Hi, next project: a waiter robot that carries drinks and plates from the pass to the tables. It should read as a waiter holding a tray, with a face on a screen, cameras and a voice, not as a trolley. The buyer is an integrator who fits it out for one restaurant chain, about 25 a year. They must get at the electronics quickly while guests can't, and nothing may be fixed to the restaurant's floor. Build cost should stay under 9,000 euros each, with no more than 10,000 euros of tooling in all.

The room sets the sizes. Gaps between chairs are 550 mm, with no space to turn round at the table, so it must also be able to leave sideways. Keep it under 700 mm long and 1.45 m tall on the move, and under 60 kg so two people can lift it. It carries 5 kg at 0.4 m/s or better. The pass is 900 mm high. Seated guests want the tray's floor at 800 mm, with its front edge held out at least 250 mm ahead of the base. Glasses must stay upright on floors that slope up to 3 degrees. There are 10 mm door sills, and a step down by the bar that it must not drive off. It also carries two of the site's order pads, 105 mm square and 10 mm thick.

It runs indoors for 8 hours on 12 V, which is what the site's charging station gives, and charges itself at night. People will lean on it: 150 N on the tray's front edge when held out, or a 100 N shove at shoulder height from any side, must not tip it. Fingers must not get caught (ISO 13854), and we need an emergency stop in easy reach.

**Design reasoning**

## What the dining room asks

I budget 45 kg, so the laden robot weighs 50 kg, or 490 N. A body that holds a tray ahead of it is longer than the 550 mm gap, so it cannot turn between chairs. The hardest load on the arms is the 150 N lean on a tray held out; for tipping it is the 100 N shove at shoulder height. At 25 a year and 10,000 euros of tooling, injection moulds for large covers are out.

## Choosing the layout

| Choice | Taken | Alternative | Why it loses |
|---|---|---|---|
| Wheels | three, all driven and steered | two driven, with castors | cannot leave sideways; 629 mm of length cannot turn in 550 mm |
| Tray height | lifting torso, 250 mm | swinging arms only | 100 mm of rise on a 213 mm arm takes 58 degrees and pushes the tray 181 mm forward |
| Tray level | rods and one actuator | a motor in each elbow | 41 N m each under the lean, inside a 50 mm thick arm |
| Battery | lead-acid | lithium | dearer, and gives up useful low weight |

Three wheels also stay on an uneven floor without springs.

## Standing up inside a narrow skirt

The front wheels stand 322 mm apart and the rear wheel 279 mm behind them. On these alone, the side tipping edge passes 62 mm from the column. Two sprung ball castors at the rear corners, 4 mm above the floor, move that edge out to about 174 mm once their springs bottom. They yield 10 mm, so 14 mm in all, at a sill.

With the arms out, the tray's front rim is 414 mm ahead of the front wheels. A roller 3.5 mm above the floor and 72 mm ahead of them cuts that lever to 342 mm. Its stirrup stands past centre against a dowel under load, and a sill folds it back.

The two 5.9 kg batteries hang through the base plate, 35 mm above the floor.

## Driving, steering and stopping

- Each wheel gets 0.06 N m × 40 × 0.85 = 2 N m. Three give 6 / 0.0625 = 96 N; starting at 0.5 m/s² takes 25 N, a 3 degree slope 490 N × sin 3° = 26 N, plus rolling drag.
- 76 rpm on a 125 mm wheel is 0.5 m/s. The drivers cap it at 0.4 m/s, for the step down by the bar.
- Turning a wheel on the spot takes about 0.6 × 230 N × 8 mm = 1.1 N m. The steering gives 3 N m through a 3:1 belt. Two 6005 bearings carry each fork.
- Spring-applied brakes close when power is lost: 3 × 1.4 / 0.0625 = 67 N stops 50 kg from 0.4 m/s in about 60 mm.

## A lift whose screw cannot pull down

The moving half weighs about 13 kg by estimate, so it lifts some 180 N with the load. The drive gives 500 N: the 16 × 4 screw then takes 0.76 N m of the gear's 1 N m. At 300 rpm it rises 20 mm/s.

Four carriages on two size 15 rails take the tray's moment: (150 N × 0.54 m + 49 N × 0.38 m) / 0.15 m = 0.66 kN at each level, or 330 N a carriage, with the levers taken from the screw.

The hands sink past table-top height, so the torso only rests on the nut, through a load cell. If an obstacle stops it, the nut runs on for 25 mm without pulling, so the obstacle bears no more than the lifted weight, and a 40 N loss at the cell makes the lift stop and rise.

## Keeping the glasses upright

A rod in each upper arm forms a parallelogram, so the forearms keep their attitude while the shoulders swing 45 degrees. One actuator trims both by 5 degrees each way.

- At the elbows, payload and forearms give about 18 N m. The lean adds 150 N × 0.429 m = 64 N m.
- The actuator then holds 82 / 0.055 = 1.5 kN of its 2.5 kN static rating.
- Each rod pulls 41 N m / 18.8 mm = 2.2 kN at the worst trim, with the lean at the middle of the edge. Its 42 mm² eye sees 52 MPa, of 355. At the edge's end, 178 mm aside, one arm takes 93% of the lean: (9 + 60) / 0.0188 = 3.7 kN, and 87 MPa.
- The shoulders need about 12 N m of the worm gearmotor's 35 N m. The lean brings this to about 35 N m, which the self-locking worm holds, as its gear bears 50 N m at stall.

The rods' pins stand in single shear, because the arm has no room for a fork. Their bending under 3.7 kN must be worked out before release.

## Pieces for 25 robots a year

| Pieces | Material | Process | What it asks of the shape |
|---|---|---|---|
| Skirt halves | ABS, 3 mm | vacuum forming, routing | front and rear faces drafted 6 and 3 degrees |
| Tray | HIPS | vacuum forming | sides at 45 degrees |
| Torso, head, arm covers, hands | PA12 | nylon powder printing, paint | walls mostly 2.5 mm; screw posts built in |
| Base plate, moving mast, deck | aluminium 5052, 5, 4 and 2 mm | laser, bending where needed | rounded bends |
| Forks | aluminium 6061 | milling | 9 mm inner corners; seats bored in line |
| Spindles | aluminium 7075 | turning | seats and thread in one chucking |
| Frame | steel S235, 20 × 1.5 tube | sawing, welding | square-cut ends |
| Arm links, rods | steel S355 | laser, reaming; the links also milled | flat blanks |
| Axles, shoulder shaft | steel C45 | turning, grinding | plain stepped seats |
| Elbow pins | 42CrMo4 | turning | made from hardened and tempered bar |

The forming tools are the only large ones. Motors, wheels, bearings, rails, screw, computer, drivers, screen and sensors are bought.

## Power, and leads that move

Two 12 V, 20 Ah blocks hold 480 Wh. An estimated mean of 45 W for 8 hours takes 360 Wh. Charging at 10 A replaces those 30 Ah in three hours plus the final taper.

Slip rings pass the wheel motors' cables through the steering spindles. Seven leads follow the lift in an energy chain, and six of them climb on through combs in the column. The stop button cuts the drives and leaves the computer on.

## Building it and getting back in

Castors, tip guard and wheel modules go on the base plate first, then lift screw, frame and mast, electronics and batteries. Shoulder frame, torso covers, arms and head follow, then the skirt with its hatch, and last the tray. A locked rear hatch opens onto the panel's fuses, switches and controller board. Changing a battery or the fuse on its pole, the computer or a motor driver means unplugging and removing the skirt. Drawn down by three quarters each day, the batteries may need this about once a year.

## Check against the brief

- **550 mm gap:** met, 476 mm over the tray. **Length:** met, 629 of 700 mm with the arms in. **Height:** met, about 1.30 of 1.45 m lowered.
- **Leaving sideways:** met in the steering, which turns 100 degrees each way, at a crawl only. The way out must then be wider than the 629 mm length, which is to be asked of the buyer.
- **60 kg:** 45 kg budgeted without the ballast called for below, which must stay under 15 kg; to be weighed.
- **5 kg load:** met in the drives and levelling linkage above.
- **0.4 m/s:** met, at 0.4 m/s; the wheels could give 0.5 m/s, but are capped for the step down.
- **Tray at 800 and 900 mm:** met; its floor runs from 750 to 1,000 mm with the arms hanging. **Held out 250 mm:** met, 306 mm at 800 mm height.
- **3 degree floors:** met fore and aft with 5 degrees of trim; across the slope nothing corrects the tray, but glasses should stand. A tall one, taken as 60 mm across the foot with its weight 120 mm up, tips at atan(30 / 120) = 14 degrees; the slope and a 1.8 m/s² stop together come to 11. To be tested with the site's glasses.
- **10 mm sills:** the supports yield to them straight ahead and square on; climbing is to be tested. Not to be taken sideways.
- **Step down:** to be tested straight ahead. The front sensors look 78 mm ahead of the wheels. From 0.5 m/s a stop at 1.8 m/s² would take 69 mm, which leaves little for reaction, and the brakes alone would need about 90 mm. The cap at 0.4 m/s cuts these to 44 and 60 mm. With 15 kg of ballast the brakes alone would need 77 mm, and about 150 mm down a 3 degree slope, so the front sensors must look farther ahead, through openings in the skirt, whose lower edge now bounds their view. Missed sideways, where the leading front wheel reaches the edge before its sensor sees it. Drop sensors must look out beyond both front wheels.
- **150 N on the tray:** about 180 N at the middle of the edge by estimate, and less at its corners, where about 150 N leaves no margin; to be tested. Two rollers set apart must replace the single one.
- **100 N shove:** missed. I estimate about 60 N from the side or the front, and from behind when loaded, raised and reaching. A wider base would use up the gap between chairs. Ballast low down and supports farther out must together reach 100 N; sizing them is open, and costs clearance and stopping distance.
- **Fingers:** the tray's rear rim keeps 25 mm from the chest, and hood, knuckle and shutters close the elbows; to be tested with a probe.
- **Order pads:** met, one pocket a side, 119 mm wide between the lid's runners and 120 mm deep; it is 17 mm across, and its mouth passes 13 mm.
- **8 hours on 12 V, night charging:** capacity suffices while the batteries are new; to be tested with the site's station. Its voltage must be asked of the buyer: the blocks need about 14.4 V, and the blocking diode takes some 0.5 V more. A plain 12 V would call for a step-up charger.
- **Face, cameras, voice:** met, with a 7 inch screen, two cameras and two loudspeakers. Whether it reads as a waiter is for the buyer to judge.
- **Emergency stop:** fitted on the front, but easy reach is missed: at 326 mm above the floor a standing adult must stoop to it. A second button must go on the torso's back, about 1 m up, with a wider energy chain for its lead, as the present one is full.
- **Nothing on the floor:** it steers by camera; to be tested on site. With distance sensors at the front and flanks only, it would back up to the charging station blind, so two more ultrasonic sensors look to the rear, 130 mm each side of the middle.
- **Electronics access:** met for the panel's fuses, switches and controller board, by the locked hatch; missed for computer and motor drivers, which need the skirt off. The panel behind the hatch has no room for them, so quarter-turn fasteners that need a tool must replace the skirt's screws.
- **Cost and tooling:** not costed. Formed skirt, printed covers and lead-acid batteries serve them.

The model that follows lacks the ballast, the supports farther out, the two rollers, the drop sensors' longer and wider view, the second stop button with its chain, and the quarter-turn fasteners; all six points, the sum for the rods' pins and the tests named above hold up its release.

1. Size ballast, supports and rollers; redo the tipping and stopping sums, on a 3 degree slope too; work out the bending of the rods' pins.
2. Give the drop sensors their longer and wider view, and fit the second stop button; try the cap at a step.
3. Test the site's glasses across a slope; cost the robot.
4. Change the skirt's fasteners and time its removal.

design.py (build123d, millimetres) builds the pieces and their assembly, and ends with product, the parts list, where each made piece names the folder of its shop programs. Its other words: bodies: what moves as one, the first standing still; joins: how the copies of a body hold; joints: a tree, each at 0 in the pose drawn; stops: copies that meet at the end of a range; loops: pins that close a linkage; couples: gears, screws, belts and cables; rolls: how it runs on the floor; cables: drawn only; order: each copy with the way it comes from, and how far; show: about six seconds of the product at work; along: threaded on before the wire is fixed; carries: the load of its use; yearly: how many are made in a year; spec: the ratings, loads, sizes and flows of such a product; drives: what moves each axis; tools: tool points with their payload; unit: two parts of one bought reducer or screw; tolerances: datums, sizes and fits that matter, by piece. Part 1 of 5:

FILE: design.py
"""Restaurant waiter robot: three driven and steered wheels, a lifting torso, and two arms that keep one tray level.

The robot looks along -y, its left hand is at +x, and its column stands on x = y = 0.
"""
import functools
import math

from build123d import *


# ---- Axes
STEER_RANGE = 100  # each way
LIFT_DOWN = 100
LIFT_UP = 150
SHOULDER_RANGE = 45  # forward
TRIM_RANGE = 5  # tilt of the tray, each way
HATCH_TILT = 21  # until its lower edge meets the sill
SHOULDER_Y = 10
SHOULDER_Z = 1025
UPPER_ARM = 213  # shoulder to elbow
ARM_X = 209  # middle of each arm
ELBOW_Z = SHOULDER_Z - UPPER_ARM
WHEEL_CIRCLE = 186  # radius of the three steering axes
WHEEL_CIRCLE_Y = -63

# ---- Skirt. Rows: height, half width, front, rear, corner radius
SKIRT = [(25, 230, 250, 210, 48), (232, 230, 250, 210, 48), (612, 147, 116, 114, 36), (684, 82, 67, 64, 24)]
SKIRT_WALL = 3
FRONT_DRAFT = 6  # the front falls back from its ridge by this angle
REAR_DRAFT = 3
SEAM = 0.6  # gap between the halves
FRONT_SCREW = (55, 140)  # across, height
REAR_SCREW = (52, 157)  # across, height
SIDE_SCREW_Z = 171
SIDE_Y = -24
SIDE_PITCH = 102
STRIP_SCREWS = [(42, 365), (30, 582)]  # across, height
STRIP_Z = (300, 596)  # from, to
STRIP_HALF = 62
STRIP_T = 3
LAP_HALF = (18, 30)  # behind the seam's top, at the front and at the rear
LAP_T = 2
BRACE = (290, 210)  # ring that steadies the skirt's top, 1 clear of its corners
BRACE_R = 33
BRACE_Y = 1.5
BRACE_Z = 600
BRACE_GAP = 4  # round the waist column
CRUSH_SLEEVE = 8  # steel sleeves take the load of screws off the tubes
COVER_SLEEVE = 7  # and off the plastic
SKIRT_PLAY = 0.2
SONAR_X = 68
REAR_SONAR_X = 130
SONAR_Z = 203
SONAR_PITCH = 26  # between the two transducers
SONAR_HOLE = 16.5
SONAR_CAN = 16
SONAR_HOLDER = (54, 26, 9)  # length, width, depth
SONAR_SCREWS = [(-23, -8), (23, 8)]
STOP_AT = (-41, 326)  # across, height
STOP_HOLE = 22.3  # IEC 60947-5-1 22 mm mounting
STOP_HEAD = 40
GRILLE_AT = (40, 642)  # across, height
GRILLE_PITCH = 7.5
GRILLE_HOLE = 3
POCKET_Y = 3
POCKET_Z = 538
POCKET_MOUTH = (136, 33)  # width, height
THUMB_R = 20
LID = (3, 32, 26.5)  # up the slot: its lower edge, and its upper edge in front and behind
LID_GAP = 0.7  # at each end
LID_RUNNER = (5, 28)  # thickness, length
POCKET_LEDGE = 3  # under each end of the lid
POCKET_EDGE = 1.5  # the lip behind the skirt ends blunt, this thick
POCKET_DEPTH = 120
POCKET_GAP = 17
POCKET_SLOPE = 30  # inward from the flank; the mouth then passes a menu up to 13 thick
HATCH_Z = (262, 568)  # from, to
HATCH_HALF = (110, 90)  # half width below and above
HATCH_GAP = 1
HATCH_R = 5
LOCK_Z = 542
LOCK_HOLE = 19.2  # 19 mm cam lock
LOCK_FLATS = 16.2
LEDGE = (24, 334, 3)  # width, length, thickness
CAM = (16, 38, 8)  # of the lock: width, reach, depth of its face under the skin
HATCH_PAD = (6, 100, 1.5)  # foam tape on each ledge
HATCH_PAD_AT = (8.5, 90)  # from the middle of the ledge
HATCH_PAD_GAP = 1  # the cam squeezes the tape by a third
DOCK_Z = 105
DOCK_SLOT = (42, 12)  # length, width
DOCK_EYE = 6  # hole between the contacts
EYE_TAB = (22, 206)  # carries the dock sensor: width, outer face
EYE_SIZE = (30, 14, 4)
TOE_GAP = 0.6  # behind the skirt
BRUSH_Z = (675, 681)  # from, to

# ---- Base plate, batteries and frame
PLATE_Z = 183  # underside
PLATE_T = 5
PLATE_GAP = 20  # to the skirt
TAB_WIDTH = 30
REAR_TAB_WIDTH = 66
PLATE_TOP = PLATE_Z + PLATE_T
BATTERY = (77, 181, 167)  # 12 V 20 Ah block
BATTERY_AT = (156, 20, 35)
BATTERY_PLAY = (3, 4)  # in its window
BATTERY_PAD = (20, 100, 12)  # foam strip
STRAP_GAP = 8  # the strip is squeezed by a third
CASTOR_AT = (188, 160)  # sprung anti-tip castors
CASTOR_BALL = 38
CASTOR_GAP = 4  # above the floor, so that the wheels keep their load
CASTOR_TRAVEL = 10  # with the gap, it yields to a door sill of 12.7
CASTOR_TOP = 92
CASTOR_STUD = 14  # M8
CASTOR_LEG_D = 30
GUARD_Y = -220  # roller that catches the robot when it tips forward
GUARD_POST = (30, 20)  # flat bar
GUARD_SCREW_X = 8
GUARD_ROLLER = (26, 30)  # diameter, width
GUARD_GAP = 3.5  # above the floor
GUARD_CRANK = 30  # from the pivot to the roller
GUARD_LEAN = 15  # past centre, so that the floor presses the stirrup onto its stop
GUARD_SWING = 70  # it folds back, and the roller clears a sill of 15
GUARD_STOP = (5, 36, 14)  # dowel: diameter, length, above the pivot
GUARD_PIN = (8, 40)
GUARD_CLIP = (6, 12, 0.7)  # DIN 6799: groove, outside, thickness
GUARD_EYE_R = 9
STIRRUP = (37, 3)  # width, thickness
STIRRUP_TAIL = (30, -27, -3)  # its weight brings the roller back: behind the pivot, lower and upper edge
DROP = ((16, 16, 12), 24)  # sensors that look for a step down: size, distance of the two screws
DROP_AT = {"front": (88, -190, 142), "rear": (125, 160, 50)}  # across, along, and the bearing of the beam from the rear
DROP_TILT = 18  # from the vertical: the beams pass the wheels' gearmotors and the skirt's edge
POLE_H = 4
POLE_FUSE = (18, 38, 14)
POLE = (-26, 72)  # plus pole, from the middle of the block; the minus pole is at its other end
SHEET = 2  # decks, straps and brackets
CRADLE_FLANGE = 24
CRADLE_SCREW_X = 24
STRAP_WIDTH = 24
PAD = (20, 100, 3)  # foam strip behind the screen
PAD_GAP = 2  # the strip is squeezed by a third
SCREEN_PAD_Z = 48
EARTH_AT = (52, 70)
CRADLE_SCREW_Y = BATTERY[1] / 2 + 18
TUBE = 20  # square steel tube
TUBE_WALL = 1.5
TUBE_R = 2
FRAME_X = 90
FRAME_Y = (-70, 58)  # front and rear legs
FRAME_TOP = 390
LOW_RAIL_Z = 240
FOOT = (30, 4)  # width, thickness
FOOT_OVER = 22  # screw beyond the leg
FRAME_SPAN = FRAME_Y[1] - FRAME_Y[0]
FRAME_MID = sum(FRAME_Y) / 2
DECK_HALF = 150
DECK_Y = (-172, 66)  # front, rear
DECK_CORNER = (50, 20)  # cut off at the front
DECK_WINDOW = (78, -58)  # half width, front edge
DECK_SCREW_PITCH = 60
PANEL_HALF = 114
PANEL_NECK = (100, 396)  # it narrows past the menu pockets: half width, from this height
PANEL_Z = (225, 556)  # from, to
PANEL_Y = FRAME_Y[1] + TUBE / 2
BOARD = (160, 100)
BOARD_Z = 455
BOARD_HOLES = (150, 90)
BOARD_T = 1.6
STANDOFF = 10

# ---- Wheel module, about its steering axis
WHEEL_D = 125
WHEEL_W = 32
HUB_W = 39
AXLE_D = 12
WHEEL_SEAT = 15  # the axle's middle
AXLE_SHOULDERS = (-19.5, 19.9)  # the inner rings are clamped on them, and the hub has 0.4 of play between
WHEEL_KEY = (5, 25, 3)  # DIN 6885: width, length, depth in the shaft
AXLE_KEY = (4, 25, 2.5)  # DIN 6885, in the gearbox
AXLE_KEY_X = 47
AXLE_Z = WHEEL_D / 2
AXLE_X = (-27, 64)  # ends of the axle
WHEEL_BEARING = (12, 28, 8, 17.1)  # F6001: bore, outside, width, shoulder
WHEEL_FLANGE = (30.5, 1.5)  # of its outer ring
FLANGE_SEAT = 31.5
FLANGE_DEPTH = {1: 1.6, -1: 2.6}  # the gearbox holds one bearing fast; the other floats 0.5 each way under its retainer
FORK_HALF = 28
FORK_GAP = 40
FORK_W = 48
FORK_TOP = 141
BRIDGE_T = 12
FORK_R = 8
FORK_SQUARE = 32  # bolt square
FORK_PILOT = 20
CHANNEL = (8, 9)  # for the motor cable: width, depth
RETAINER_BORE = 23
GEARBOX_W = 36
STEER_BEARING = (25, 47, 12, 32)  # 6005
STEER_SPACER = 10
HOUSING_Z = 147  # underside
HOUSING_LIP = 3
UPPER_SEAT = PLATE_TOP - HOUSING_LIP
LOWER_SEAT = UPPER_SEAT - 2 * STEER_BEARING[2] - STEER_SPACER
HOUSING_D = 68
HOUSING_FLANGE = (92, 10)  # diameter, thickness
HOUSING_PILOT = 58
HOUSING_PCD = 78
CIRCLIP = (49.5, 1.75, 1.85)  # DIN 472: groove diameter, thickness, groove width
SPINDLE_FLANGE = (66, 5)  # diameter, thickness
SPINDLE_BORE = 14
SPINDLE_KEY = (6, 14, 3.5)  # DIN 6885
STOP_PIN_R = 28.5
STOP_TRACK = (5, 5, 103)  # width, depth, swing each way
PULLEY_TEETH = (48, 16)  # spindle, motor
BELT_PITCH = 5  # HTD 5M-355
BELT_W = 9
BELT_T = 2.2
BELT_SPAN = 94  # between the pulleys
PULLEY_Z = (192, 204)  # from, to
RING_T = 6  # encoder ring
PULLEY_D = [n * BELT_PITCH / math.pi - 1.14 for n in PULLEY_TEETH]
SPINDLE_KEY_Z = PLATE_TOP + 8
SPINDLE_NUT_Z = PULLEY_Z[1] + RING_T
HEAD_POST_R = 51  # encoder head, inside the belt's loop
SLIP_RING = (22, 20)  # on the spindle's top: diameter, height
STAY_X = 38  # the stay holds the slip ring's hub still
STAY_W = 24
STAY_Z = 245
MOTOR_PILOT = 14
STEER_MOTOR_SQUARE = 26  # its screws tension the belt, and lie clear of the pulley
LIFT_MOTOR_L = 138  # with its brake
LIFT_MOTOR_PCD = 56
LIFT_MOTOR_FLANGE = (50, 6)  # side, thickness

# ---- Lift
MAST = (100, 30, 5)  # rectangular tube: width, depth, wall
MAST_Y = 18  # front face
MAST_TOP = 775
MAST_SCREW_X = 20
RAIL_X = 36
RAIL_Z = 530
RAIL_LENGTH = 470
RAIL_PITCH = 60
RAIL_HOLES = 8
RAIL_W = 15  # size 15 profile rail
RAIL_SEAT = (17, 1)  # milled into the mast: width, depth
RAIL_PLAY = 0.3  # the left rail lies against its seat's inner edge, and the carriages line up the right one
RAIL_Y = MAST_Y + RAIL_SEAT[1]
CARRIAGE = (34, 61, 28)  # HGH15CA: width, length, height
CARRIAGE_HOLES = 26
CARRIAGE_Z = (430, 580)  # lower, upper
SLIDE_HALF = 72  # half width of the moving mast
SLIDE_T = 4
SLIDE_Z = (386, 950)  # from, to
SLIDE_BACK = 34  # edge of its flanges
SLIDE_Y = RAIL_Y - CARRIAGE[2] - SLIDE_T
NUT = (27, 24)  # side, height
NUT_FLOAT = 1.5  # each way in its cage, so that screw and rails need not line up
CELL = (17, 27, 12)  # ring load cell on the nut: bore, outside, height
LIFT_OFF = 25  # free under the nut, so that the screw can't pull the torso down
CAGE_LIP = 10
CAGE_GAP = LIFT_OFF + NUT[1] + CELL[2]
CAGE = (38, 36, CAGE_GAP + 2 * CAGE_LIP)
CAGE_Z = 390
CAGE_HOLES = (28, CAGE_GAP + CAGE_LIP)
NUT_TOP = CAGE_Z + CAGE_LIP + LIFT_OFF + NUT[1]
LEAD = 4  # Tr16x4
LEAD_D = 16
BUFFER = (30, 14)  # diameter, height
LEAD_Y = SLIDE_Y - CAGE[1] / 2
LIFT_BEARING = (10, 26, 8, 15.1)  # 6000
PEDESTAL_D = 46
PEDESTAL_FLANGE = (72, 7)  # diameter, thickness
PEDESTAL_PCD = 59
PEDESTAL_ROOM = 32  # bore round the coupling
CAP_PCD = 36
CAP_T = 3
PEDESTAL_TOP = CAGE_Z - LIFT_DOWN - BUFFER[1] - CAP_T
PEDESTAL_RIM = PEDESTAL_TOP - 0.2  # the cap bears on the outer rings
LIFT_SEAT = PEDESTAL_TOP - 2 * LIFT_BEARING[2]
LEAD_TOP = CAGE_Z + CAGE[2] + LIFT_UP + BUFFER[1]
COUPLING_Z = (192, 222)  # from, to
FLAG_AT = (28, 420)  # the steel plate that the limit switches sense: y, z
FLAG_SIZE = (32, 24, 4)
SWITCH_SIZE = (32, 16, 12)  # its face is 2 from the flag
SWITCH_LEAD = 3  # it trips this far ahead of the buffer
RISER_Y = -35  # cables in the column
COMB_X = 46
COMB_Z = (606, 762, 926)
COMB_PITCH = 7
COMB_CABLES = {"shoulder": 5, "video": 5, "hub": 4, "screen supply": 4, "level actuator": 4, "tilt sensor": 3}  # diameters
CHAIN = (38, 12.5)  # energy chain: width, thickness
CHAIN_ROOM = (34, 8)  # inside it
CHAIN_CABLES = {"load cell": 3, **COMB_CABLES}  # diameters
CHAIN_GAP = 0.8  # between them
CHAIN_R = 38
CHAIN_Z = (290, 396)  # centre of its bend, moving end
CHAIN_DROP = 20  # its fixed end hangs through the deck
CHAIN_Y = RISER_Y - 2 * CHAIN_R
WAIST = (150, 110)  # width, depth
WAIST_R = 18
WAIST_T = 3
WAIST_Z = (510, 878)  # from, to
WAIST_SCREW_Z = (540, 700)
WAIST_SCREW_Y = 2

# ---- Shoulder frame and arms
SIDE_T = 10
SIDE_HALF = 42
SIDE_Z = (885, 1096)  # from, to
SIDE_SCREWS = (16, (900, 936))  # pitch, heights
SIDE_DOWELS = (4, (893, 943))  # diameter, heights
GEARBOX_PILOT = (28, 2.5)  # in the bore behind the bearing
GEARBOX_SQUARE = 60
TOP_T = 6
TOP_SCREW_Y = 28
SIDE_X = SLIDE_HALF + SIDE_T
SHAFT_BEARING = (20, 32, 7, 23.8)  # 6804
SHAFT_D = 20
SHAFT_SEAT = 16  # under the upper arm link
SHAFT_END = 230
SHAFT_THREAD = (14, 1)  # diameter, pitch
SHAFT_NUT = (21, 7)  # thin nut that seats on the link's face round its bore: flats, height
GEAR_KEY = (6, 36, 3.5)  # DIN 6885
GEAR_X = -47
LINK_KEY = (5, 22, 3)  # DIN 6885
LINK_KEY_WALL = 1  # between the keyway and the seat's end
GEARBOX_L = 50
LEVER_X = 84.5
LEVER_T = 6
LEVER_R = 56
HUB_R = 21
SLEEVE_PCD = 31.5
SLEEVE_D = (39, 30)  # at the ends, in the middle
SLEEVE_BUSH = (23, 20)  # outside, length
CRANK_X = 190
CRANK_R = 23  # short side of the parallelogram, as long as the arm's cover allows
CRANK_ANGLE = 30  # above the horizontal
EYE_R = 8.5
ROD_BUSH = (8, 10)  # ISO 3547: bore, outside
ROD_PIN_THREAD = 11  # M6, through the washer and the whole forearm bar
ROD_WASHER = (6.4, 12, 1.6)  # ISO 7089: keeps the lower pin's shoulder from sinking into the forearm bar
SLEEVE_L = CRANK_X - LEVER_X - LEVER_T
BAR_D = 12
TIE_AT = (44, 897)  # lower eye of the actuator: y, z
EYE_W = 12
CLIP = (10, 20, 1.2)  # DIN 6799: groove, outside, thickness
LINK_X = 214.5
LINK_T = 8
LINK_R = (16, 14)  # at the shoulder, at the elbow
LINK_HUB = (30, 10)  # on its inner side: diameter, length
SEAT_X = LINK_X - LINK_HUB[1]
LINK_SCREWS = (70, 150)  # below the shoulder
FORE_X = 205
ROD_SEAT_X = FORE_X - ROD_WASHER[2]
ROD_X = (CRANK_X + ROD_SEAT_X) / 2  # the rod runs midway between crank and washer
ELBOW_BUSH = (14, 16)  # bore, outside
ELBOW_HEAD = (20, 4, 17)  # of the pin: diameter, height, across its flats
FORE_BAR = 330  # length from the elbow
FORE_BAR_H = (9, 22)  # lower and upper edge
FORE_TAPER = 225  # the bar deepens from here to the elbow
FORE_HOLLOW = 150
ELBOW_R = (30, 32.5)  # knuckle that closes the elbow from below
ELBOW_OPENING = 28  # degrees behind the lowest point
HOOD_R = (42.5, 45.5)  # closes it from above, and turns into the upper arm
HOOD_END = (3, 24)  # its rear edge and its foot: y, z
HOOD_SLOT = (5.1, 13.9, 47)  # for rod, link and shutter: from x, to x, radius
SHUTTER_R = 34  # inside of the tongues that fill the slots
SHUTTER_ARC = 105  # they reach this far round from the upper arm
SHUTTER_PLAY = 0.5  # at each side
SHUTTER_Y = (-33, -28.8)  # its bridge, between cover and rod
SHUTTER_EAR = (2.5, 22)  # thickness, height
SHUTTER_SCREW_Y = 9.5
ARM_POST = 9  # in the inner cover
ELBOW_TOP = 34  # of the opening in the upper arm
TUNNEL = 8  # for the tilt sensor's M5 plug
COVER_SCREW = 180
ARM_R = 36  # ends of the upper arm
ARM_T = 50  # its width
ARM_EDGE = 10
ARM_HUB_X = 172
ARM_BORE = 54
SHELL = 2.5  # wall of the sintered shells
TRAY = (476, 316)  # width, depth
TRAY_R = 60
TRAY_Y = -261  # its rear rim stays 25 from the chest, a finger's gap to ISO 13854
TRAY_Z = 847
TRAY_H = 24
TRAY_RIM = (20, 12)  # at the ends, at the sides
TRAY_T = 2.8
HANDLE = (110, 8)  # slot in each end
CARRIER_T = 4
CARRIER_EDGE = 0.4  # chamfer on both faces
CARRIER_SIZE = (372, 252)  # under the tray's whole floor
CARRIER_SCREWS = (270, 320)  # from the elbow
PIN_PITCH = (320, 200)
PIN = (24, 12, 6)  # diameter, length, tip: the cones find their holes from 9 aside
MAGNET = (10, 3)
MAGNET_Y = 105
PALM = TRAY_Z - CARRIER_T - ELBOW_Z

# ---- Sculpted shells. Rows: place along the loft, half width, low side, high side, fullness of each side, bust
TORSO = [(830, 92, -60, 72, 3.6, 4.5, 0), (846, 101, -67, 82, 3.3, 4.5, 0), (880, 109, -72, 87, 3.1, 4.5, 0), (912, 114, -74, 90, 3.1, 4.5, 2),
         (945, 120, -77, 92, 3.2, 4.5, 16), (978, 124, -80, 93, 3.3, 4.5, 24), (1020, 129, -80, 95, 3.5, 4.5, 16), (1060, 134, -77, 95, 3.6, 4.5, 5),
         (1090, 133, -71, 91, 3.4, 4, 0), (1110, 118, -65, 85, 2.8, 3, 0), (1120, 93, -62, 82, 2.3, 2.4, 0), (1124, 71, -60, 80, 2, 2, 0)]
BUST_X = 46
BUST_SPREAD = 40
ARCH = (84, 870)  # in the back: half width, top
TORSO_SCREW_Z = 846
TORSO_SCREW_Y = (2, 22)
VENT_AT = (-4, 890)  # y, z
STUB_R = 79  # shoulder
STUB_X = 150
STUB_BORE = 112
BOSS_R = 68
NECK_Z = 1146
NECK_D = 92
NECK_TUBE = 42
NECK_PILOT = 36
NECK_BORE = 30
NECK_TOP = 1163
COLLAR_R = (69, 54)  # below, above
NECK_SCREWS = [(-30, -15), (30, -15), (-24, 22), (24, 22)]
HEAD = [(-96, 6, -14, 2, 2.2, 2.2, 0), (-94, 28, -46, 28, 2.3, 2.3, 0), (-85, 60, -88, 68, 2.7, 2.5, 0), (-64, 86, -114, 99, 3, 2.7, 0),
        (-30, 101, -123, 117, 3, 2.9, 0), (15, 105, -124, 123, 3, 3, 0), (55, 101, -122, 123, 3.1, 3.1, 0), (85, 91, -117, 120, 3.4, 3.4, 0),
        (99, 80, -111, 116, 3.8, 3.8, 0), (104, 68, -102, 110, 4.2, 4.2, 0)]
HEAD_Z = 1274
HEAD_SPLIT = 15  # ahead of the middle
FACE = 104  # ahead of the middle
WINDOW = (114, 158)  # width, height
WINDOW_R = 12
WINDOW_FLARE = (4, 1.5)  # of its edge: width, depth
WINDOW_Z = 3
CAMERA_Z = 99
CAMERA_D = 20
SCREEN = (122, 166, 22)  # 7-inch panel: width, height, depth
WINDOW_T = 2
SCREEN_SCREWS = (138, 100)  # across, up
CAMERA_SCREW_X = 19
CHIN_AT = (0, -90, -116)
CHIN_TILT = 29
CHIN_D = 14
MIKE_X = 24
MIKE_DEPTH = 9  # its capsule lies behind a full wall
NAPE_SCREW = (18, -93)  # across, height
BRACKET_T = 4
BRACKET_BACK = 50
BRACKET_HALF = (32, 76)  # at the foot, behind the screen
SCREEN_Y = SHELL + WINDOW_T - FACE
BRACKET_Y = SCREEN_Y + SCREEN[2] + PAD_GAP
FOREARM = [(14, 20, -31, 30, 3.5, 3.5, 0), (60, 20, -24, 30, 3.4, 3.4, 0), (150, 19.5, -6, 29, 3, 3, 0), (225, 19, 3, 28, 3, 3, 0)]
HAND = [(225.5, 19, 3, 28, 3, 3, 0), (255, 23, 0, 33, 3, 4, 0), (295, 25, 2, 35, 3, 4, 0), (328, 25, 6, 35, 3, 4, 0), (348, 24, 16, 35, 3, 4, 0),
        (372, 21, 23, 34, 3, 4, 0), (388, 12, 27, 31.5, 2.5, 3, 0)]

# ---- Bought electrics: size, distance of the two screws
COMPUTER = ((100, 78, 32), 108)
COMPUTER_AT = (-35, -100)
DRIVER = ((74, 52, 20), 84)
CONVERTER = ((58, 40, 22), 68)
FUSE = ((50, 40, 22), 60)
MAIN_SWITCH = ((46, 46, 34), 56)
CONTACTOR = ((44, 44, 42), 54)
RELEASE = ((40, 30, 20), 50)  # lets the wheels' brakes off
TERMINALS = ((100, 44, 22), 112)
DIODE = ((30, 20, 12), 40)
DIODE_AT = (-80, 128)
GYRO = ((36, 24, 12), 46)
GYRO_AT = (0, -150)
SOCKET = ((34, 18, 16), 44)  # each half of the skirt plugs into one
SOCKET_AT = (100, -204)
CHAIN_END = ((16, 42, 3), 30)
DECK_GROMMET = (18, 22, 27)  # bore, hole, flange
DECK_GROMMET_Y = -154
PLATE_GROMMETS_AT = [(0, -98), (45, -192), (-45, -192), (-84, 164), (84, 164)]
PANEL_GROMMET = (8, 11, 14)  # bore, hole, flange
PANEL_GROMMET_AT = (57, 398)
CLINCH = {3: (4.2, 6.3, 1.5), 5: (6.4, 8.7, 2)}  # self-clinching nuts: hole, outside, height
CLEAR = {3: 3.4, 4: 4.5, 5: 5.5, 6: 6.6, 8: 9}
PITCH = {3: 0.5, 4: 0.7, 5: 0.8, 6: 1.0, 8: 1.25}

X, Y, Z = Vector(1, 0, 0), Vector(0, 1, 0), Vector(0, 0, 1)
STAND, HANG = (Align.CENTER, Align.CENTER, Align.MIN), (Align.CENTER, Align.CENTER, Align.MAX)
CUT, SIDES = Mode.SUBTRACT, (1, -1)


def sin(angle):
    return math.sin(math.radians(angle))


def cos(angle):
    return math.cos(math.radians(angle))


def tan(angle):
    return math.tan(math.radians(angle))


def at(origin, z=Z, x=None):
    """A place whose z looks the given way."""
    z = Vector(z)
    return Location(Plane(origin, x or (Y if abs(z.X) > 0.9 else X), z))


def grid(a, b, z=0):
    return [Pos(i * a / 2, j * b / 2, z) for i in SIDES for j in SIDES]


def circle(pcd, count, first=45, z=0):
    return [Pos(pcd / 2 * cos(first + 360 * k / count), pcd / 2 * sin(first + 360 * k / count), z) for k in range(count)]


def each(outer, inner):
    return [a * b for a in outer for b in inner]


def lifted(places, z):
    return each(places, [Pos(0, 0, z)])


def skin(face, zone, across, z, side=1):
    """A place on the skirt's outside: on its front, rear or flank, in the band (0), the taper (1) or the bevel (2). Its z looks out."""
    low, high = SKIRT[zone], SKIRT[zone + 1]
    column = {"flank": 1, "front": 2, "rear": 3}[face]
    lean = (high[column] - low[column]) / (high[0] - low[0])
    out = low[column] + lean * (z - low[0])
    if face == "flank":
        return at((side * out, across, z), (side, 0, -lean), (0, side, 0))
    way, draft = (-1, tan(FRONT_DRAFT)) if face == "front" else (1, tan(REAR_DRAFT))
    return at((side * across, way * (out - across * draft), z), (side * draft, way, -lean), (-way, side * draft, 0))


# ---- Places
INSIDE, FLIP = Pos(0, 0, -SKIRT_WALL), Rot(180, 0, 0)
MODULES = [Location((WHEEL_CIRCLE * cos(a), WHEEL_CIRCLE_Y + WHEEL_CIRCLE * sin(a), 0), (0, 0, turn)) for a, turn in ((-30, 180), (210, 0), (90, 0))]
AXLE = at((0, 0, AXLE_Z), X, Z)
BAND_SCREWS = {s: [skin("front", 0, *FRONT_SCREW, s), skin("rear", 0, *REAR_SCREW, s), *(skin("flank", 0, SIDE_Y + k * SIDE_PITCH, SIDE_SCREW_Z, s) for k in (-1, 0, 1))] for s in SIDES}
SEAM_SCREWS = {s: [skin("front", 1, *p, s) for p in STRIP_SCREWS] for s in SIDES}
SONARS = {s: [skin("front", 0, SONAR_X, SONAR_Z, s), skin("flank", 0, SIDE_Y, SONAR_Z, s), skin("rear", 0, REAR_SONAR_X, SONAR_Z, s)] for s in SIDES}
GRILLES = {s: skin("front", 2, *GRILLE_AT, s) for s in SIDES}
POCKETS = {s: skin("flank", 1, POCKET_Y, POCKET_Z, s) for s in SIDES}
DOCKS = {s: skin("rear", 0, REAR_SCREW[0], DOCK_Z, s) for s in SIDES}
DOCK_SCREWS = [Pos(s * (DOCK_SLOT[0] / 2 + 6), 0) for s in SIDES]
EYE = at((0, EYE_TAB[1] - PLATE_T, DOCK_Z), -Y, Z)
EYE_SCREWS = [Pos(s * 11, 0) for s in SIDES]
STOP = skin("front", 1, -STOP_AT[0], STOP_AT[1], -1)
REAR_LEAN = (SKIRT[1][3] - SKIRT[2][3]) / (SKIRT[2][0] - SKIRT[1][0])
LOCK = at(skin("rear", 1, 0, LOCK_Z).position, (0, 1, REAR_LEAN), -X)
HATCH_SLANT = math.degrees(math.atan2(HATCH_HALF[0] - HATCH_HALF[1], HATCH_Z[1] - HATCH_Z[0]))
LEDGES = {s: skin("rear", 1, sum(HATCH_HALF) / 2 + 3, sum(HATCH_Z) / 2, s) * INSIDE * Rot(0, 0, -s * HATCH_SLANT) for s in SIDES}
HATCH_PADS = [LEDGES[s] * Pos(s * HATCH_PAD_AT[0], HATCH_PAD_AT[1]) for s in SIDES]
BATTERIES = [Pos(s * BATTERY_AT[0], *BATTERY_AT[1:]) for s in SIDES]  # both stand the same way round, with plus at the rear
PLUS, MINUS = POLES = [Pos(POLE[0], s * POLE[1], BATTERY[2] + POLE_H) for s in SIDES]
POLE_FUSES = each(BATTERIES, [PLUS])
CASTORS = [Pos(s * CASTOR_AT[0], CASTOR_AT[1]) for s in SIDES]
GUARD_ARM = Vector(0, -sin(GUARD_LEAN), -cos(GUARD_LEAN)) * GUARD_CRANK
GUARD = Pos(0, GUARD_Y, GUARD_GAP + GUARD_ROLLER[0] / 2 - GUARD_ARM.Z)
GUARD_PINS = [at(point - X * STIRRUP[0] / 2, X) for point in (Vector(), GUARD_ARM)]
GUARD_SCREWS = [Pos(s * GUARD_SCREW_X, GUARD_Y, PLATE_TOP) for s in SIDES]
DROPS = {(end, s): at((s * x, y, PLATE_Z), -Z, (-cos(bearing), s * sin(bearing), 0)) for end, (x, y, bearing) in DROP_AT.items() for s in SIDES}
DROP_UNITS = [(DROP, place) for place in DROPS.values()]
SOCKETS = {s: Pos(s * SOCKET_AT[0], SOCKET_AT[1], PLATE_TOP) for s in SIDES}
PLATE_UNITS = [(DIODE, Pos(*DIODE_AT, PLATE_TOP)), (GYRO, Pos(*GYRO_AT, PLATE_TOP)), *((SOCKET, p) for p in SOCKETS.values())]
HEAD_SCREWS = [Pos(HEAD_POST_R, s * 8) for s in SIDES]
POSTS = [Pos(s * FRAME_X, FRAME_Y[1], BRACE_Z) for s in SIDES]
PLATE_GROMMETS = [Pos(*p, PLATE_TOP) for p in PLATE_GROMMETS_AT]
STEER_MOTOR_HOLES = grid(STEER_MOTOR_SQUARE, STEER_MOTOR_SQUARE)
FEET = [Pos(s * FRAME_X, FRAME_MID, PLATE_TOP) for s in SIDES]
FOOT_HOLES = [Pos(0, s * (FRAME_SPAN / 2 + FOOT_OVER), FOOT[1]) for s in SIDES]
DECK, PANEL = Pos(0, 0, FRAME_TOP + SHEET), at((0, PANEL_Y + SHEET, 0), Y, -X)
DECK_SCREWS = [Pos(0, FRAME_MID) * p for p in grid(2 * FRAME_X, DECK_SCREW_PITCH)]
DRIVERS = [Location((s * 122, y, 0), (0, 0, -90 * s)) for y in (-100, 10) for s in SIDES]
CHAIN_AT = Location((COMB_X, CHAIN_Y, 0), (0, 0, 90))
DECK_UNITS = [(COMPUTER, Pos(COMPUTER_AT)), *((DRIVER, p) for p in DRIVERS), (CHAIN_END, CHAIN_AT)]
DECK_GROMMETS = [Pos(x, DECK_GROMMET_Y) for x in (COMB_X, COMPUTER_AT[0])]
PANEL_UNITS = [(FUSE, Pos(75, 272)), (MAIN_SWITCH, Pos(77, 335)), (CONTACTOR, Pos(0, 335)), (TERMINALS, Pos(-50, 272)), (CONVERTER, Pos(-72, 335)), (RELEASE, Pos(-48, 535))]
BOARD_SCREWS = [Pos(k * BOARD_HOLES[0] / 2, s * BOARD_HOLES[1] / 2) for k in (-1, 0, 1) for s in SIDES]
PLUG_PITCH, PLUG_X, PLUG_Y = 16, 68, -42
PLUG_COLUMNS = {1: ["left front sonar", "left flank sonar", "left encoder", "tilt sensor", "level actuator"], -1: ["right front sonar", "right flank sonar", "right encoder", "stop button", "computer"]}
PLUG_ROW = ["driver bus", "supply", "contactor", "rear encoder", "lower limit", "upper limit"]
PLUGS = {name: (-s * PLUG_X, (k - 2) * PLUG_PITCH) for s, names in PLUG_COLUMNS.items() for k, name in enumerate(names)} | {name: (k * PLUG_PITCH, PLUG_Y) for k, name in zip((-3, -2, -1, 1, 2, 3), PLUG_ROW)}
TOP_PLUG_PITCH, TOP_PLUG_ROW = 11.5, ["load cell", "left front drop", "left rear drop", "right rear drop", "right front drop"]
PLUGS |= {name: (k * TOP_PLUG_PITCH, -PLUG_Y) for k, name in zip((-3, -2, -1, 1, 2), TOP_PLUG_ROW)}
MAST_SCREWS = [Pos(s * MAST_SCREW_X, z) for z in (LOW_RAIL_Z, FRAME_TOP - TUBE / 2) for s in SIDES]
RAILS = [at((s * RAIL_X, RAIL_Y, RAIL_Z), -Y) for s in SIDES]
RAIL_SCREWS = [Pos(0, (k - (RAIL_HOLES - 1) / 2) * RAIL_PITCH) for k in range(RAIL_HOLES)]
CARRIAGES = [at((s * RAIL_X, RAIL_Y, z), -Y) for s in SIDES for z in CARRIAGE_Z]
CARRIAGE_SCREWS = each(CARRIAGES, grid(CARRIAGE_HOLES, CARRIAGE_HOLES, CARRIAGE[2] + SLIDE_T))
NUT_SCREWS = each([at((0, SLIDE_Y, CAGE_Z + CAGE[2] / 2), -Y)], grid(*CAGE_HOLES))
SWITCHES = [at((-MAST[0] / 2, FLAG_AT[0] + 2, FLAG_AT[1] + z + s * (FLAG_SIZE[0] / 2 - SWITCH_LEAD)), -X, Z) for z, s in ((-LIFT_DOWN, -1), (LIFT_UP, 1))]
COUPLING_SCREWS = [at((11, 0, z), X) for z in (COUPLING_Z[0] + 6, COUPLING_Z[1] - 6)]
SWITCH_SCREWS = [Pos(s * 11, 0) for s in SIDES]
FLAG = at((SLIDE_T - SLIDE_HALF, *FLAG_AT), X, Z)
FLAG_HOLES = [Pos(s * 8, 4) for s in SIDES]
FLAG_SCREWS = each([FLAG], each(FLAG_HOLES, [Pos(0, 0, -SLIDE_T) * FLIP]))
COMBS, CHAIN_TOP = [Pos(COMB_X, RISER_Y, z) for z in COMB_Z], Pos(COMB_X, RISER_Y, CHAIN_Z[1])
LANES = {name: k - (len(COMB_CABLES) - 1) / 2 for k, name in enumerate(COMB_CABLES)}
COMB_SCREWS = [at((s * 12, SLIDE_Y - RISER_Y, 9), -Y) for s in SIDES]
LEAD_AT = Pos(0, LEAD_Y)
WAIST_SCREWS = [at((s * WAIST[0] / 2, WAIST_SCREW_Y, z), X * s) for s in SIDES for z in WAIST_SCREW_Z]
TORSO_SCREWS = [at((s * WAIST[0] / 2, y, TORSO_SCREW_Z), X * s) for y in TORSO_SCREW_Y for s in SIDES]
SHOULDER, ELBOW = Pos(0, SHOULDER_Y, SHOULDER_Z), Pos(0, SHOULDER_Y, ELBOW_Z)
CRANK_PIN = Vector(0, -CRANK_R * cos(CRANK_ANGLE), CRANK_R * sin(CRANK_ANGLE))
SIDE_HOLES = [Pos(s * SIDE_SCREWS[0] / 2, z - SHOULDER_Z, SIDE_T) for s in SIDES for z in SIDE_SCREWS[1]]
DOWEL_HOLES = [Pos(0, z - SHOULDER_Z, SIDE_T) for z in SIDE_DOWELS[1]]
TOP_Z = SIDE_Z[1] + TOP_T
TOP_SCREWS = grid(2 * SLIDE_HALF + SIDE_T, 2 * TOP_SCREW_Y, TOP_T)
TIE, YOKE = Vector(0, *TIE_AT), Vector(0, SHOULDER_Y + LEVER_R, SHOULDER_Z)
ACTUATOR, ACTUATOR_L = at(TIE, YOKE - TIE), (YOKE - TIE).length
TRIM_STROKE = round(LEVER_R * sin(TRIM_RANGE), 1)
CARRIER = Pos(0, TRAY_Y, TRAY_Z)
CARRIER_HOLES = [Pos(s * ARM_X, SHOULDER_Y - f - TRAY_Y) for s in SIDES for f in CARRIER_SCREWS]
MAGNETS = [Pos(0, s * MAGNET_Y) for s in SIDES]
TILT_SCREWS = [Pos(s * 17, 0) for s in SIDES]
HEAD_AT = Pos(0, 0, HEAD_Z)
CHIN = at(CHIN_AT, (0, -sin(CHIN_TILT), -cos(CHIN_TILT)))
SCREEN_HOLES = each([at((0, BRACKET_Y, WINDOW_Z), Y)], grid(*SCREEN_SCREWS))
NAPE_HOLES = [at((s * NAPE_SCREW[0], BRACKET_BACK, NAPE_SCREW[1]), Y) for s in SIDES]
CAMERA_HOLES = [at((s * CAMERA_SCREW_X, 12 - FACE, CAMERA_Z), Y) for s in SIDES]


def out(side, x, point=SHOULDER.position, way=None):
    """A place on an arm, x from the middle, on the cross axis through the point. Its z looks outward; its x looks the given way."""
    return at(point + X * side * x, X * side, way or Y * side)


def ears(units, z=0):
    return [place * Pos(s * unit[1] / 2, 0, z) for unit, place in units for s in SIDES]


# ---- Turned outlines: diameter and place along the axis
SPINDLE = [(19.2, FORK_TOP - 2), (FORK_PILOT - 0.04, FORK_TOP - 1.6), (FORK_PILOT - 0.04, FORK_TOP), (SPINDLE_FLANGE[0], FORK_TOP), (SPINDLE_FLANGE[0], FORK_TOP + SPINDLE_FLANGE[1]),
           (31, FORK_TOP + SPINDLE_FLANGE[1]), (31, LOWER_SEAT), (25, LOWER_SEAT), (25, SPINDLE_NUT_Z + 8), (23, SPINDLE_NUT_Z + 9)]
SPINDLE_RELIEF = (22.6, SPINDLE_NUT_Z - 3.5, SPINDLE_NUT_Z - 0.5)
HOUSING = [(HOUSING_D - 1, HOUSING_Z), (HOUSING_D, HOUSING_Z + 0.5), (HOUSING_D, PLATE_Z - HOUSING_FLANGE[1]), (HOUSING_FLANGE[0], PLATE_Z - HOUSING_FLANGE[1]), (HOUSING_FLANGE[0], PLATE_Z),
           (HOUSING_PILOT, PLATE_Z), (HOUSING_PILOT, PLATE_TOP - 1), (HOUSING_PILOT - 2, PLATE_TOP)]
HOUSING_BORE = [(48, HOUSING_Z), (STEER_BEARING[1], HOUSING_Z + 0.5), (STEER_BEARING[1], UPPER_SEAT), (41, UPPER_SEAT), (41, PLATE_TOP)]
CIRCLIP_GROOVE = (CIRCLIP[0], LOWER_SEAT - CIRCLIP[2], LOWER_SEAT)
PEDESTAL = [(PEDESTAL_FLANGE[0], PLATE_TOP), (PEDESTAL_FLANGE[0], PLATE_TOP + PEDESTAL_FLANGE[1]), (PEDESTAL_D, PLATE_TOP + PEDESTAL_FLANGE[1]), (PEDESTAL_D, PEDESTAL_RIM - 0.5), (PEDESTAL_D - 1, PEDESTAL_RIM)]
PEDESTAL_BORE = [(PEDESTAL_ROOM, PLATE_TOP), (PEDESTAL_ROOM, LIFT_SEAT - 5), (22, LIFT_SEAT - 5), (22, LIFT_SEAT), (LIFT_BEARING[1], LIFT_SEAT), (LIFT_BEARING[1], PEDESTAL_RIM - 0.5), (LIFT_BEARING[1] + 1, PEDESTAL_RIM)]
SHAFT_HALF = [(SHAFT_D, SEAT_X - 0.3), (SHAFT_D - 0.6, SEAT_X), (SHAFT_SEAT - 0.02, SEAT_X), (SHAFT_SEAT - 0.02, LINK_X + LINK_T - 0.8), (SHAFT_SEAT - 1, LINK_X + LINK_T - 0.3),
              (SHAFT_THREAD[0], LINK_X + LINK_T - 0.3), (SHAFT_THREAD[0], SHAFT_END - 0.8), (SHAFT_THREAD[0] - 1.6, SHAFT_END)]
SHAFT = [(d, -z) for d, z in SHAFT_HALF[::-1]] + SHAFT_HALF
SHAFT_RELIEF = (SHAFT_THREAD[0] - 1.4, LINK_X + LINK_T - 0.3, LINK_X + LINK_T + 1.7)
SLEEVE = [(SLEEVE_D[0], 0), (SLEEVE_D[0], 14), (SLEEVE_D[1], 26), (SLEEVE_D[1], SLEEVE_L - 26), (SLEEVE_D[0], SLEEVE_L - 14), (SLEEVE_D[0], SLEEVE_L)]
ELBOW_PIN = [(ELBOW_HEAD[0] - 1, FORE_X - 0.5 - ELBOW_HEAD[1]), (ELBOW_HEAD[0], FORE_X - ELBOW_HEAD[1]), (ELBOW_HEAD[0], FORE_X - 0.5), (ELBOW_BUSH[0] - 0.05, FORE_X - 0.5),
             (ELBOW_BUSH[0] - 0.05, LINK_X - 0.2), (ELBOW_BUSH[0] - 0.45, LINK_X), (10, LINK_X), (10, SHAFT_END - 0.7), (8.6, SHAFT_END)]
ELBOW_RELIEF = (8.6, LINK_X + LINK_T - 2, LINK_X + LINK_T)
NECK = [(NECK_PILOT - 2, TOP_Z - 4), (NECK_PILOT, TOP_Z - 3), (NECK_PILOT, TOP_Z), (NECK_TUBE, TOP_Z), (NECK_TUBE, NECK_Z), (NECK_D, NECK_Z), (NECK_D, NECK_Z + 10), (78, NECK_Z + 10), (78, NECK_TOP)]
TRAY_PIN = [(PIN[2], -PIN[1]), (PIN[0], -2), (PIN[0], 0)]


def rod(d, z0, z1, edge=0.5):
    """A plain turned outside with broken edges; a negative edge gives a bore with lead-ins."""
    return [(d - 2 * edge, z0), (d, z0 + abs(edge)), (d, z1 - abs(edge)), (d - 2 * edge, z1)]


def clip_grooves():
    return [(CLIP[0], z, z + CLIP[2] + 0.05) for z in (EYE_W / 2 + 0.2, -EYE_W / 2 - 0.25 - CLIP[2])]


INNER_SPACER = rod(31, 0, STEER_SPACER, 0.3), rod(25.2, 0, STEER_SPACER, -0.3)
OUTER_SPACER = rod(46.8, 0, STEER_SPACER, 0.3), rod(41, 0, STEER_SPACER, -0.3)
SHAFT_SPACER = rod(25, CRANK_X + LEVER_T + 0.6, SEAT_X, 0.3), rod(20.7, CRANK_X + LEVER_T + 0.6, SEAT_X, -0.3)
CASTOR_LEG = rod(CASTOR_LEG_D, CASTOR_TOP, PLATE_Z)


# ---- Features
def block(x, y, z, mode=Mode.ADD):
    with Locations((sum(x) / 2, sum(y) / 2, sum(z) / 2)):
        Box(abs(x[1] - x[0]), abs(y[1] - y[0]), abs(z[1] - z[0]), mode=mode)

def pegs(places, d, height, mode=Mode.ADD):
    with Locations(*places):
        Cylinder(d / 2, height, align=STAND, mode=mode)


def disc(d, z0, z1, mode=Mode.ADD):
    pegs([Pos(0, 0, z0)], d, z1 - z0, mode)


def holes(places, d, depth):
    """Holes that start at the places and run against their z."""
    with Locations(*places):
        Cylinder(d / 2, depth, align=HANG, mode=CUT)


def blind_threads(places, size, depth):
    holes(places, size, depth)
    holes(places, size - PITCH[size], depth + 3 * PITCH[size])


def countersunk(places, size, depth):
    holes(places, CLEAR[size], depth)
    with Locations(*places):
        Cone(size / 2, 1.12 * size, 0.62 * size, align=HANG, mode=CUT)


def slots(places, length, width, depth):
    with BuildSketch(*(Plane(p) for p in places)) as sketch:
        SlotOverall(length, width)
    for face, place in zip(sketch.sketch.faces(), places):
        extrude(face, -depth, dir=Plane(place).z_dir, mode=CUT)


def keyway(place, d, key):
    """A sunk keyway along the place's z, on its +x side."""
    slots([place * at((d / 2, 0, 0), X, Z)], key[1], key[0], key[2])


def outline(points, plane=Plane.XY, radius=0):
    with BuildSketch(plane) as sketch:
        Polygon(*points, align=None)
        if radius:
            fillet(sketch.vertices(), radius)
    return sketch.sketch


def rounded(size, radius, plane=Plane.XY, centre=(0, 0)):
    with BuildSketch(plane) as sketch:
        with Locations(centre):
            RectangleRounded(*size, radius)
    return sketch.sketch


def two_circles(r0, r1, length):
    """Two circles along x and the tangents between them."""
    c = (r0 - r1) / length
    s = math.sqrt(1 - c * c)
    with BuildSketch() as sketch:
        with BuildLine():
            ThreePointArc((r0 * c, r0 * s), (-r0, 0), (r0 * c, -r0 * s))
            Line((r0 * c, -r0 * s), (length + r1 * c, -r1 * s))
            ThreePointArc((length + r1 * c, -r1 * s), (length + r1, 0), (length + r1 * c, r1 * s))
            Line((length + r1 * c, r1 * s), (r0 * c, r0 * s))
        make_face()
    return sketch.sketch


def folded(points, thickness, radius, plane):
    """The section of a bent sheet whose middle runs through the points; radius is the inside one."""
    points = [Vector(*p) for p in points]
    ways = [(b - a).normalized() for a, b in zip(points, points[1:])]
    pairs = list(zip([ways[0], *ways], [*ways, ways[-1]]))
    edges = {s: [p + Z.cross(a + b) * (s * thickness / 2 / (1 + a.dot(b))) for p, (a, b) in zip(points, pairs)] for s in SIDES}
    with BuildSketch(plane) as sketch:
        Polygon(*edges[1], *edges[-1][::-1], align=None)
        for s in SIDES:
            for corner, (a, b) in list(zip(edges[s], pairs))[1:-1]:
                fillet(sketch.vertices().sort_by_distance(corner)[0], radius + thickness * (a.cross(b).Z * s < 0))
    return sketch.sketch


def spin(outside, inside=None, grooves=(), axis=Axis.Z):
    """Revolves an outline of diameters about the axis, and sinks the grooves (diameter, from, to) into its outside."""
    inside = inside or [(0, outside[0][1]), (0, outside[-1][1])]
    half = [(d / 2, z) if axis == Axis.Z else (z, d / 2) for d, z in [*outside, *inside[::-1]]]
    revolve(outline(half, Plane.XZ), axis)
    for d, z0, z1 in grooves:
        revolve(outline([(d / 2, z0), (d, z0), (d, z1), (d / 2, z1)], Plane.XZ), axis, mode=CUT)


def lead_in(place, d, size):
    with Locations(place):
        Cone(d / 2, d / 2 + size, size, align=HANG, mode=CUT)


def end_threads(z0, z1, size, depth):
    blind_threads([at((0, 0, z0), -Z), at((0, 0, z1))], size, depth)


# ---- Sculpted bodies
def even(rows, count):
    """Rows at even steps, on curves through the given ones that never overshoot them."""
    steps = [math.hypot(b[0] - a[0], max(abs(v - u) for u, v in zip(a[1:4], b[1:4]))) for a, b in zip(rows, rows[1:])]
    rates = [[(v - u) / h for u, v in zip(a, b)] for a, b, h in zip(rows, rows[1:], steps)]
    slopes = [rates[0], *([2 * p * q / (p + q) if p * q > 0 else 0 for p, q in zip(a, b)] for a, b in zip(rates, rates[1:])), rates[-1]]
    result = []
    for i in range(count):
        s, k = i * sum(steps) / (count - 1), 0
        while k < len(steps) - 1 and s > steps[k]:
            s, k = s - steps[k], k + 1
        t, h = s / steps[k], steps[k]
        result.append([(1 + 2 * t) * (1 - t) ** 2 * a + t * (1 - t) ** 2 * h * p + t * t * (3 - 2 * t) * b + t * t * (t - 1) * h * q
                       for a, b, p, q in zip(rows[k], rows[k + 1], slopes[k], slopes[k + 1])])
    return result


def section(place, half, low, high, full_low, full_high, bust, count=36):
    """A closed curve between an ellipse (fullness 2) and a rectangle, with the bust on its low side."""
    points = []
    for k in range(count):
        c, s = sin(360 * k / count), cos(360 * k / count)
        n = full_high if s > 0 else full_low
        r = (abs(c) ** n + abs(s) ** n) ** (-1 / n)
        swell = bust * min(s, 0) ** 2 * sum(math.exp(-((half * r * c - side * BUST_X) / BUST_SPREAD) ** 2) for side in SIDES)
        points.append((half * r * c, (low + high) / 2 + (high - low) / 2 * r * s - swell, place))
    return Wire([Edge.make_spline(points, periodic=True, parameters=list(range(count + 1)))])


def sculpted(rows, plane, count, wall=0):
    """The body lofted through the rows along the plane's normal; with a wall, the room inside it."""
    rows = even(rows, count)
    if wall:
        near = [(rows[max(k - 1, 0)], rows[min(k + 1, count - 1)]) for k in range(count)]
        step = [[wall * math.hypot(1, (b[i] - a[i]) / (b[0] - a[0])) for i in (1, 2, 3)] for a, b in near]
        rows = [(r[0], r[1] - d[0], r[2] + d[1], r[3] - d[2], *r[4:]) for r, d in zip(rows, step) if r[1] - d[0] > 8]
    return Solid.make_loft([section(*r).transform_shape(plane.reverse_transform) for r in rows])


# ---- Skirt
def plan(half, front, rear, radius):
    corners = [(half, half * tan(FRONT_DRAFT) - front), (half, rear - half * tan(REAR_DRAFT))]
    with BuildSketch() as sketch:
        Polygon((0, -front), *corners, (0, rear), *((-x, y) for x, y in corners[::-1]), align=None)
        fillet([v for v in sketch.vertices() if abs(v.X) > 1], radius)
    return sketch.sketch


@functools.cache
def skirt_body(wall=0, past=0):
    """The faceted skirt, set in by the wall and run on past both its ends."""
    rows = []
    for k, (z, *sizes, radius) in enumerate(SKIRT):
        leans = [[math.atan2(SKIRT[j][i] - SKIRT[j + 1][i], SKIRT[j + 1][0] - SKIRT[j][0]) for j in (max(k - 1, 0), min(k, 2))] for i in (1, 2, 3)]
        a, b = leans[0]
        rise = {0: -past, 3: past}.get(k, -wall * math.sin((a + b) / 2) / math.cos((a - b) / 2))
        steps = [wall / math.cos(lean[0]) / cos(draft) + rise * math.tan(lean[0]) for lean, draft in zip(leans, (0, FRONT_DRAFT, REAR_DRAFT))]
        shrink = past * (SKIRT[2][4] - radius) / (z - SKIRT[2][0]) if k == 3 else 0
        rows.append(Pos(0, 0, z + rise) * plan(*(size - step for size, step in zip(sizes, steps)), radius - wall / math.cos(leans[0][0]) - shrink).wire())
    return Solid.make_loft(rows, ruled=True)


def hatch_outline(gap=0):
    (low, high), (wide, narrow) = HATCH_Z, HATCH_HALF
    return outline([(gap - wide, low + gap), (wide - gap, low + gap), (narrow - gap, high - gap), (gap - narrow, high - gap)], Plane.XZ, HATCH_R - gap)


def pocket_mouth():
    with BuildSketch(Plane.YZ) as sketch:
        with Locations((POCKET_Y, POCKET_Z)):
            RectangleRounded(*POCKET_MOUTH, 4, align=(Align.CENTER, Align.MIN))
            Circle(THUMB_R)
    return sketch.sketch


def dock_slot(side):
    with BuildSketch(Plane.XZ) as sketch:
        with Locations((side * REAR_SCREW[0], DOCK_Z)):
            SlotOverall(*DOCK_SLOT)
    return sketch.sketch


def skirt_holes(side):
    """Diameter and places of the round holes in one half."""
    grille = [GRILLES[side] * Rot(0, 0, 45) * Pos(i * GRILLE_PITCH, j * GRILLE_PITCH) for i in (-1, 0, 1) for j in (-1, 0, 1)]
    found = {COVER_SLEEVE + 0.4: BAND_SCREWS[side] + SEAM_SCREWS[side], SONAR_HOLE: each(SONARS[side], [Pos(s * SONAR_PITCH / 2, 0) for s in SIDES]), GRILLE_HOLE: grille}
    return found | ({STOP_HOLE: [STOP]} if side < 0 else {})


def skirt_half(side):
    with BuildPart() as skirt:
        add(skirt_body())
        add(skirt_body(SKIRT_WALL, 5), mode=CUT)
        split(bisect_by=Plane((side * SEAM / 2, 0, 0), z_dir=X * side))
        extrude(hatch_outline() + dock_slot(side), 300, dir=Y, mode=CUT)
        holes([at((0, 300, DOCK_Z), Y)], DOCK_EYE, 300)
        extrude(pocket_mouth(), 300, dir=X * side, mode=CUT)
        for d, places in skirt_holes(side).items():
            holes(each(places, [Pos(0, 0, 1)]), d, SKIRT_WALL + 2)
    return skirt.part


def make_left_skirt():
    return skirt_half(1)


def make_right_skirt():
    return skirt_half(-1)


def make_hatch():
    """Its two toes hook behind the skirt, and the lock's cam draws its top onto the foam on the ledges."""
    with BuildPart() as hatch:
        add(skirt_body())
        add(skirt_body(SKIRT_WALL - 0.1, 5), mode=CUT)
        extrude(hatch_outline(HATCH_GAP), 300, dir=Y, mode=Mode.INTERSECT)
        for s in SIDES:
            toe = skin("rear", 1, HATCH_HALF[0] / 2, HATCH_Z[0], s)
            behind = -SKIRT_WALL - TOE_GAP
            hook = outline([(-7, behind - 1), (-5, behind), (2.5, behind), (2.5, -2), (20, -2), (20, behind), (14, -7), (-7, -7)], Plane(toe * at((0, 0, 0), X)))
            extrude(hook, 15, both=True)
        with Locations(*lifted(HATCH_PADS, HATCH_PAD_GAP)):
            Box(HATCH_PAD[0] + 8, HATCH_PAD[1] + 4, HATCH_PAD_GAP, align=HANG, mode=CUT)
        pegs([LOCK * Pos(0, 0, -6)], 28, 6.2)
        with BuildSketch(Plane(LOCK)):
            Circle(LOCK_HOLE / 2)
            Rectangle(LOCK_FLATS, 2 * LOCK_HOLE, mode=Mode.INTERSECT)
        extrude(amount=10, both=True, mode=CUT)
    return hatch.part


def make_hatch_ledge():
    with BuildPart() as ledge:
        extrude(rounded(LEDGE[:2], 4), -LEDGE[2])
    return ledge.part


def make_seam_strip():
    """It joins the halves, and takes the blow on the stop button."""
    seam = [skin("front", 1, 0, z).position for z in STRIP_Z]
    across = Plane(seam[0], X, seam[1] - seam[0])
    normal = across.to_local_coords(seam[0] + Plane(skin("front", 1, 0, STRIP_Z[0])).z_dir)
    slope, depth = normal.X / -normal.Y, (SKIRT_WALL + STRIP_T / 2) / -normal.Y
    with BuildPart() as strip:
        wings = folded([(-STRIP_HALF, depth + STRIP_HALF * slope), (0, depth), (STRIP_HALF, depth + STRIP_HALF * slope)], STRIP_T, STRIP_T, across)
        extrude(wings, (seam[1] - seam[0]).length, dir=across.z_dir)
        holes(each(SEAM_SCREWS[1] + SEAM_SCREWS[-1], [Pos(0, 0, -2)]), CLINCH[5][0], STRIP_T + 2)
        holes([STOP], STOP_HOLE + 1, 10)
    return strip.part


def seam_lap(half, y, z0):
    """A strip behind the skirt's seam, from z0 up to the brush."""
    add(skirt_body(SKIRT_WALL, 5))
    add(skirt_body(SKIRT_WALL + LAP_T, 10), mode=CUT)
    block((-half, half), (0, y), (z0, BRUSH_Z[0] - 0.3), Mode.INTERSECT)
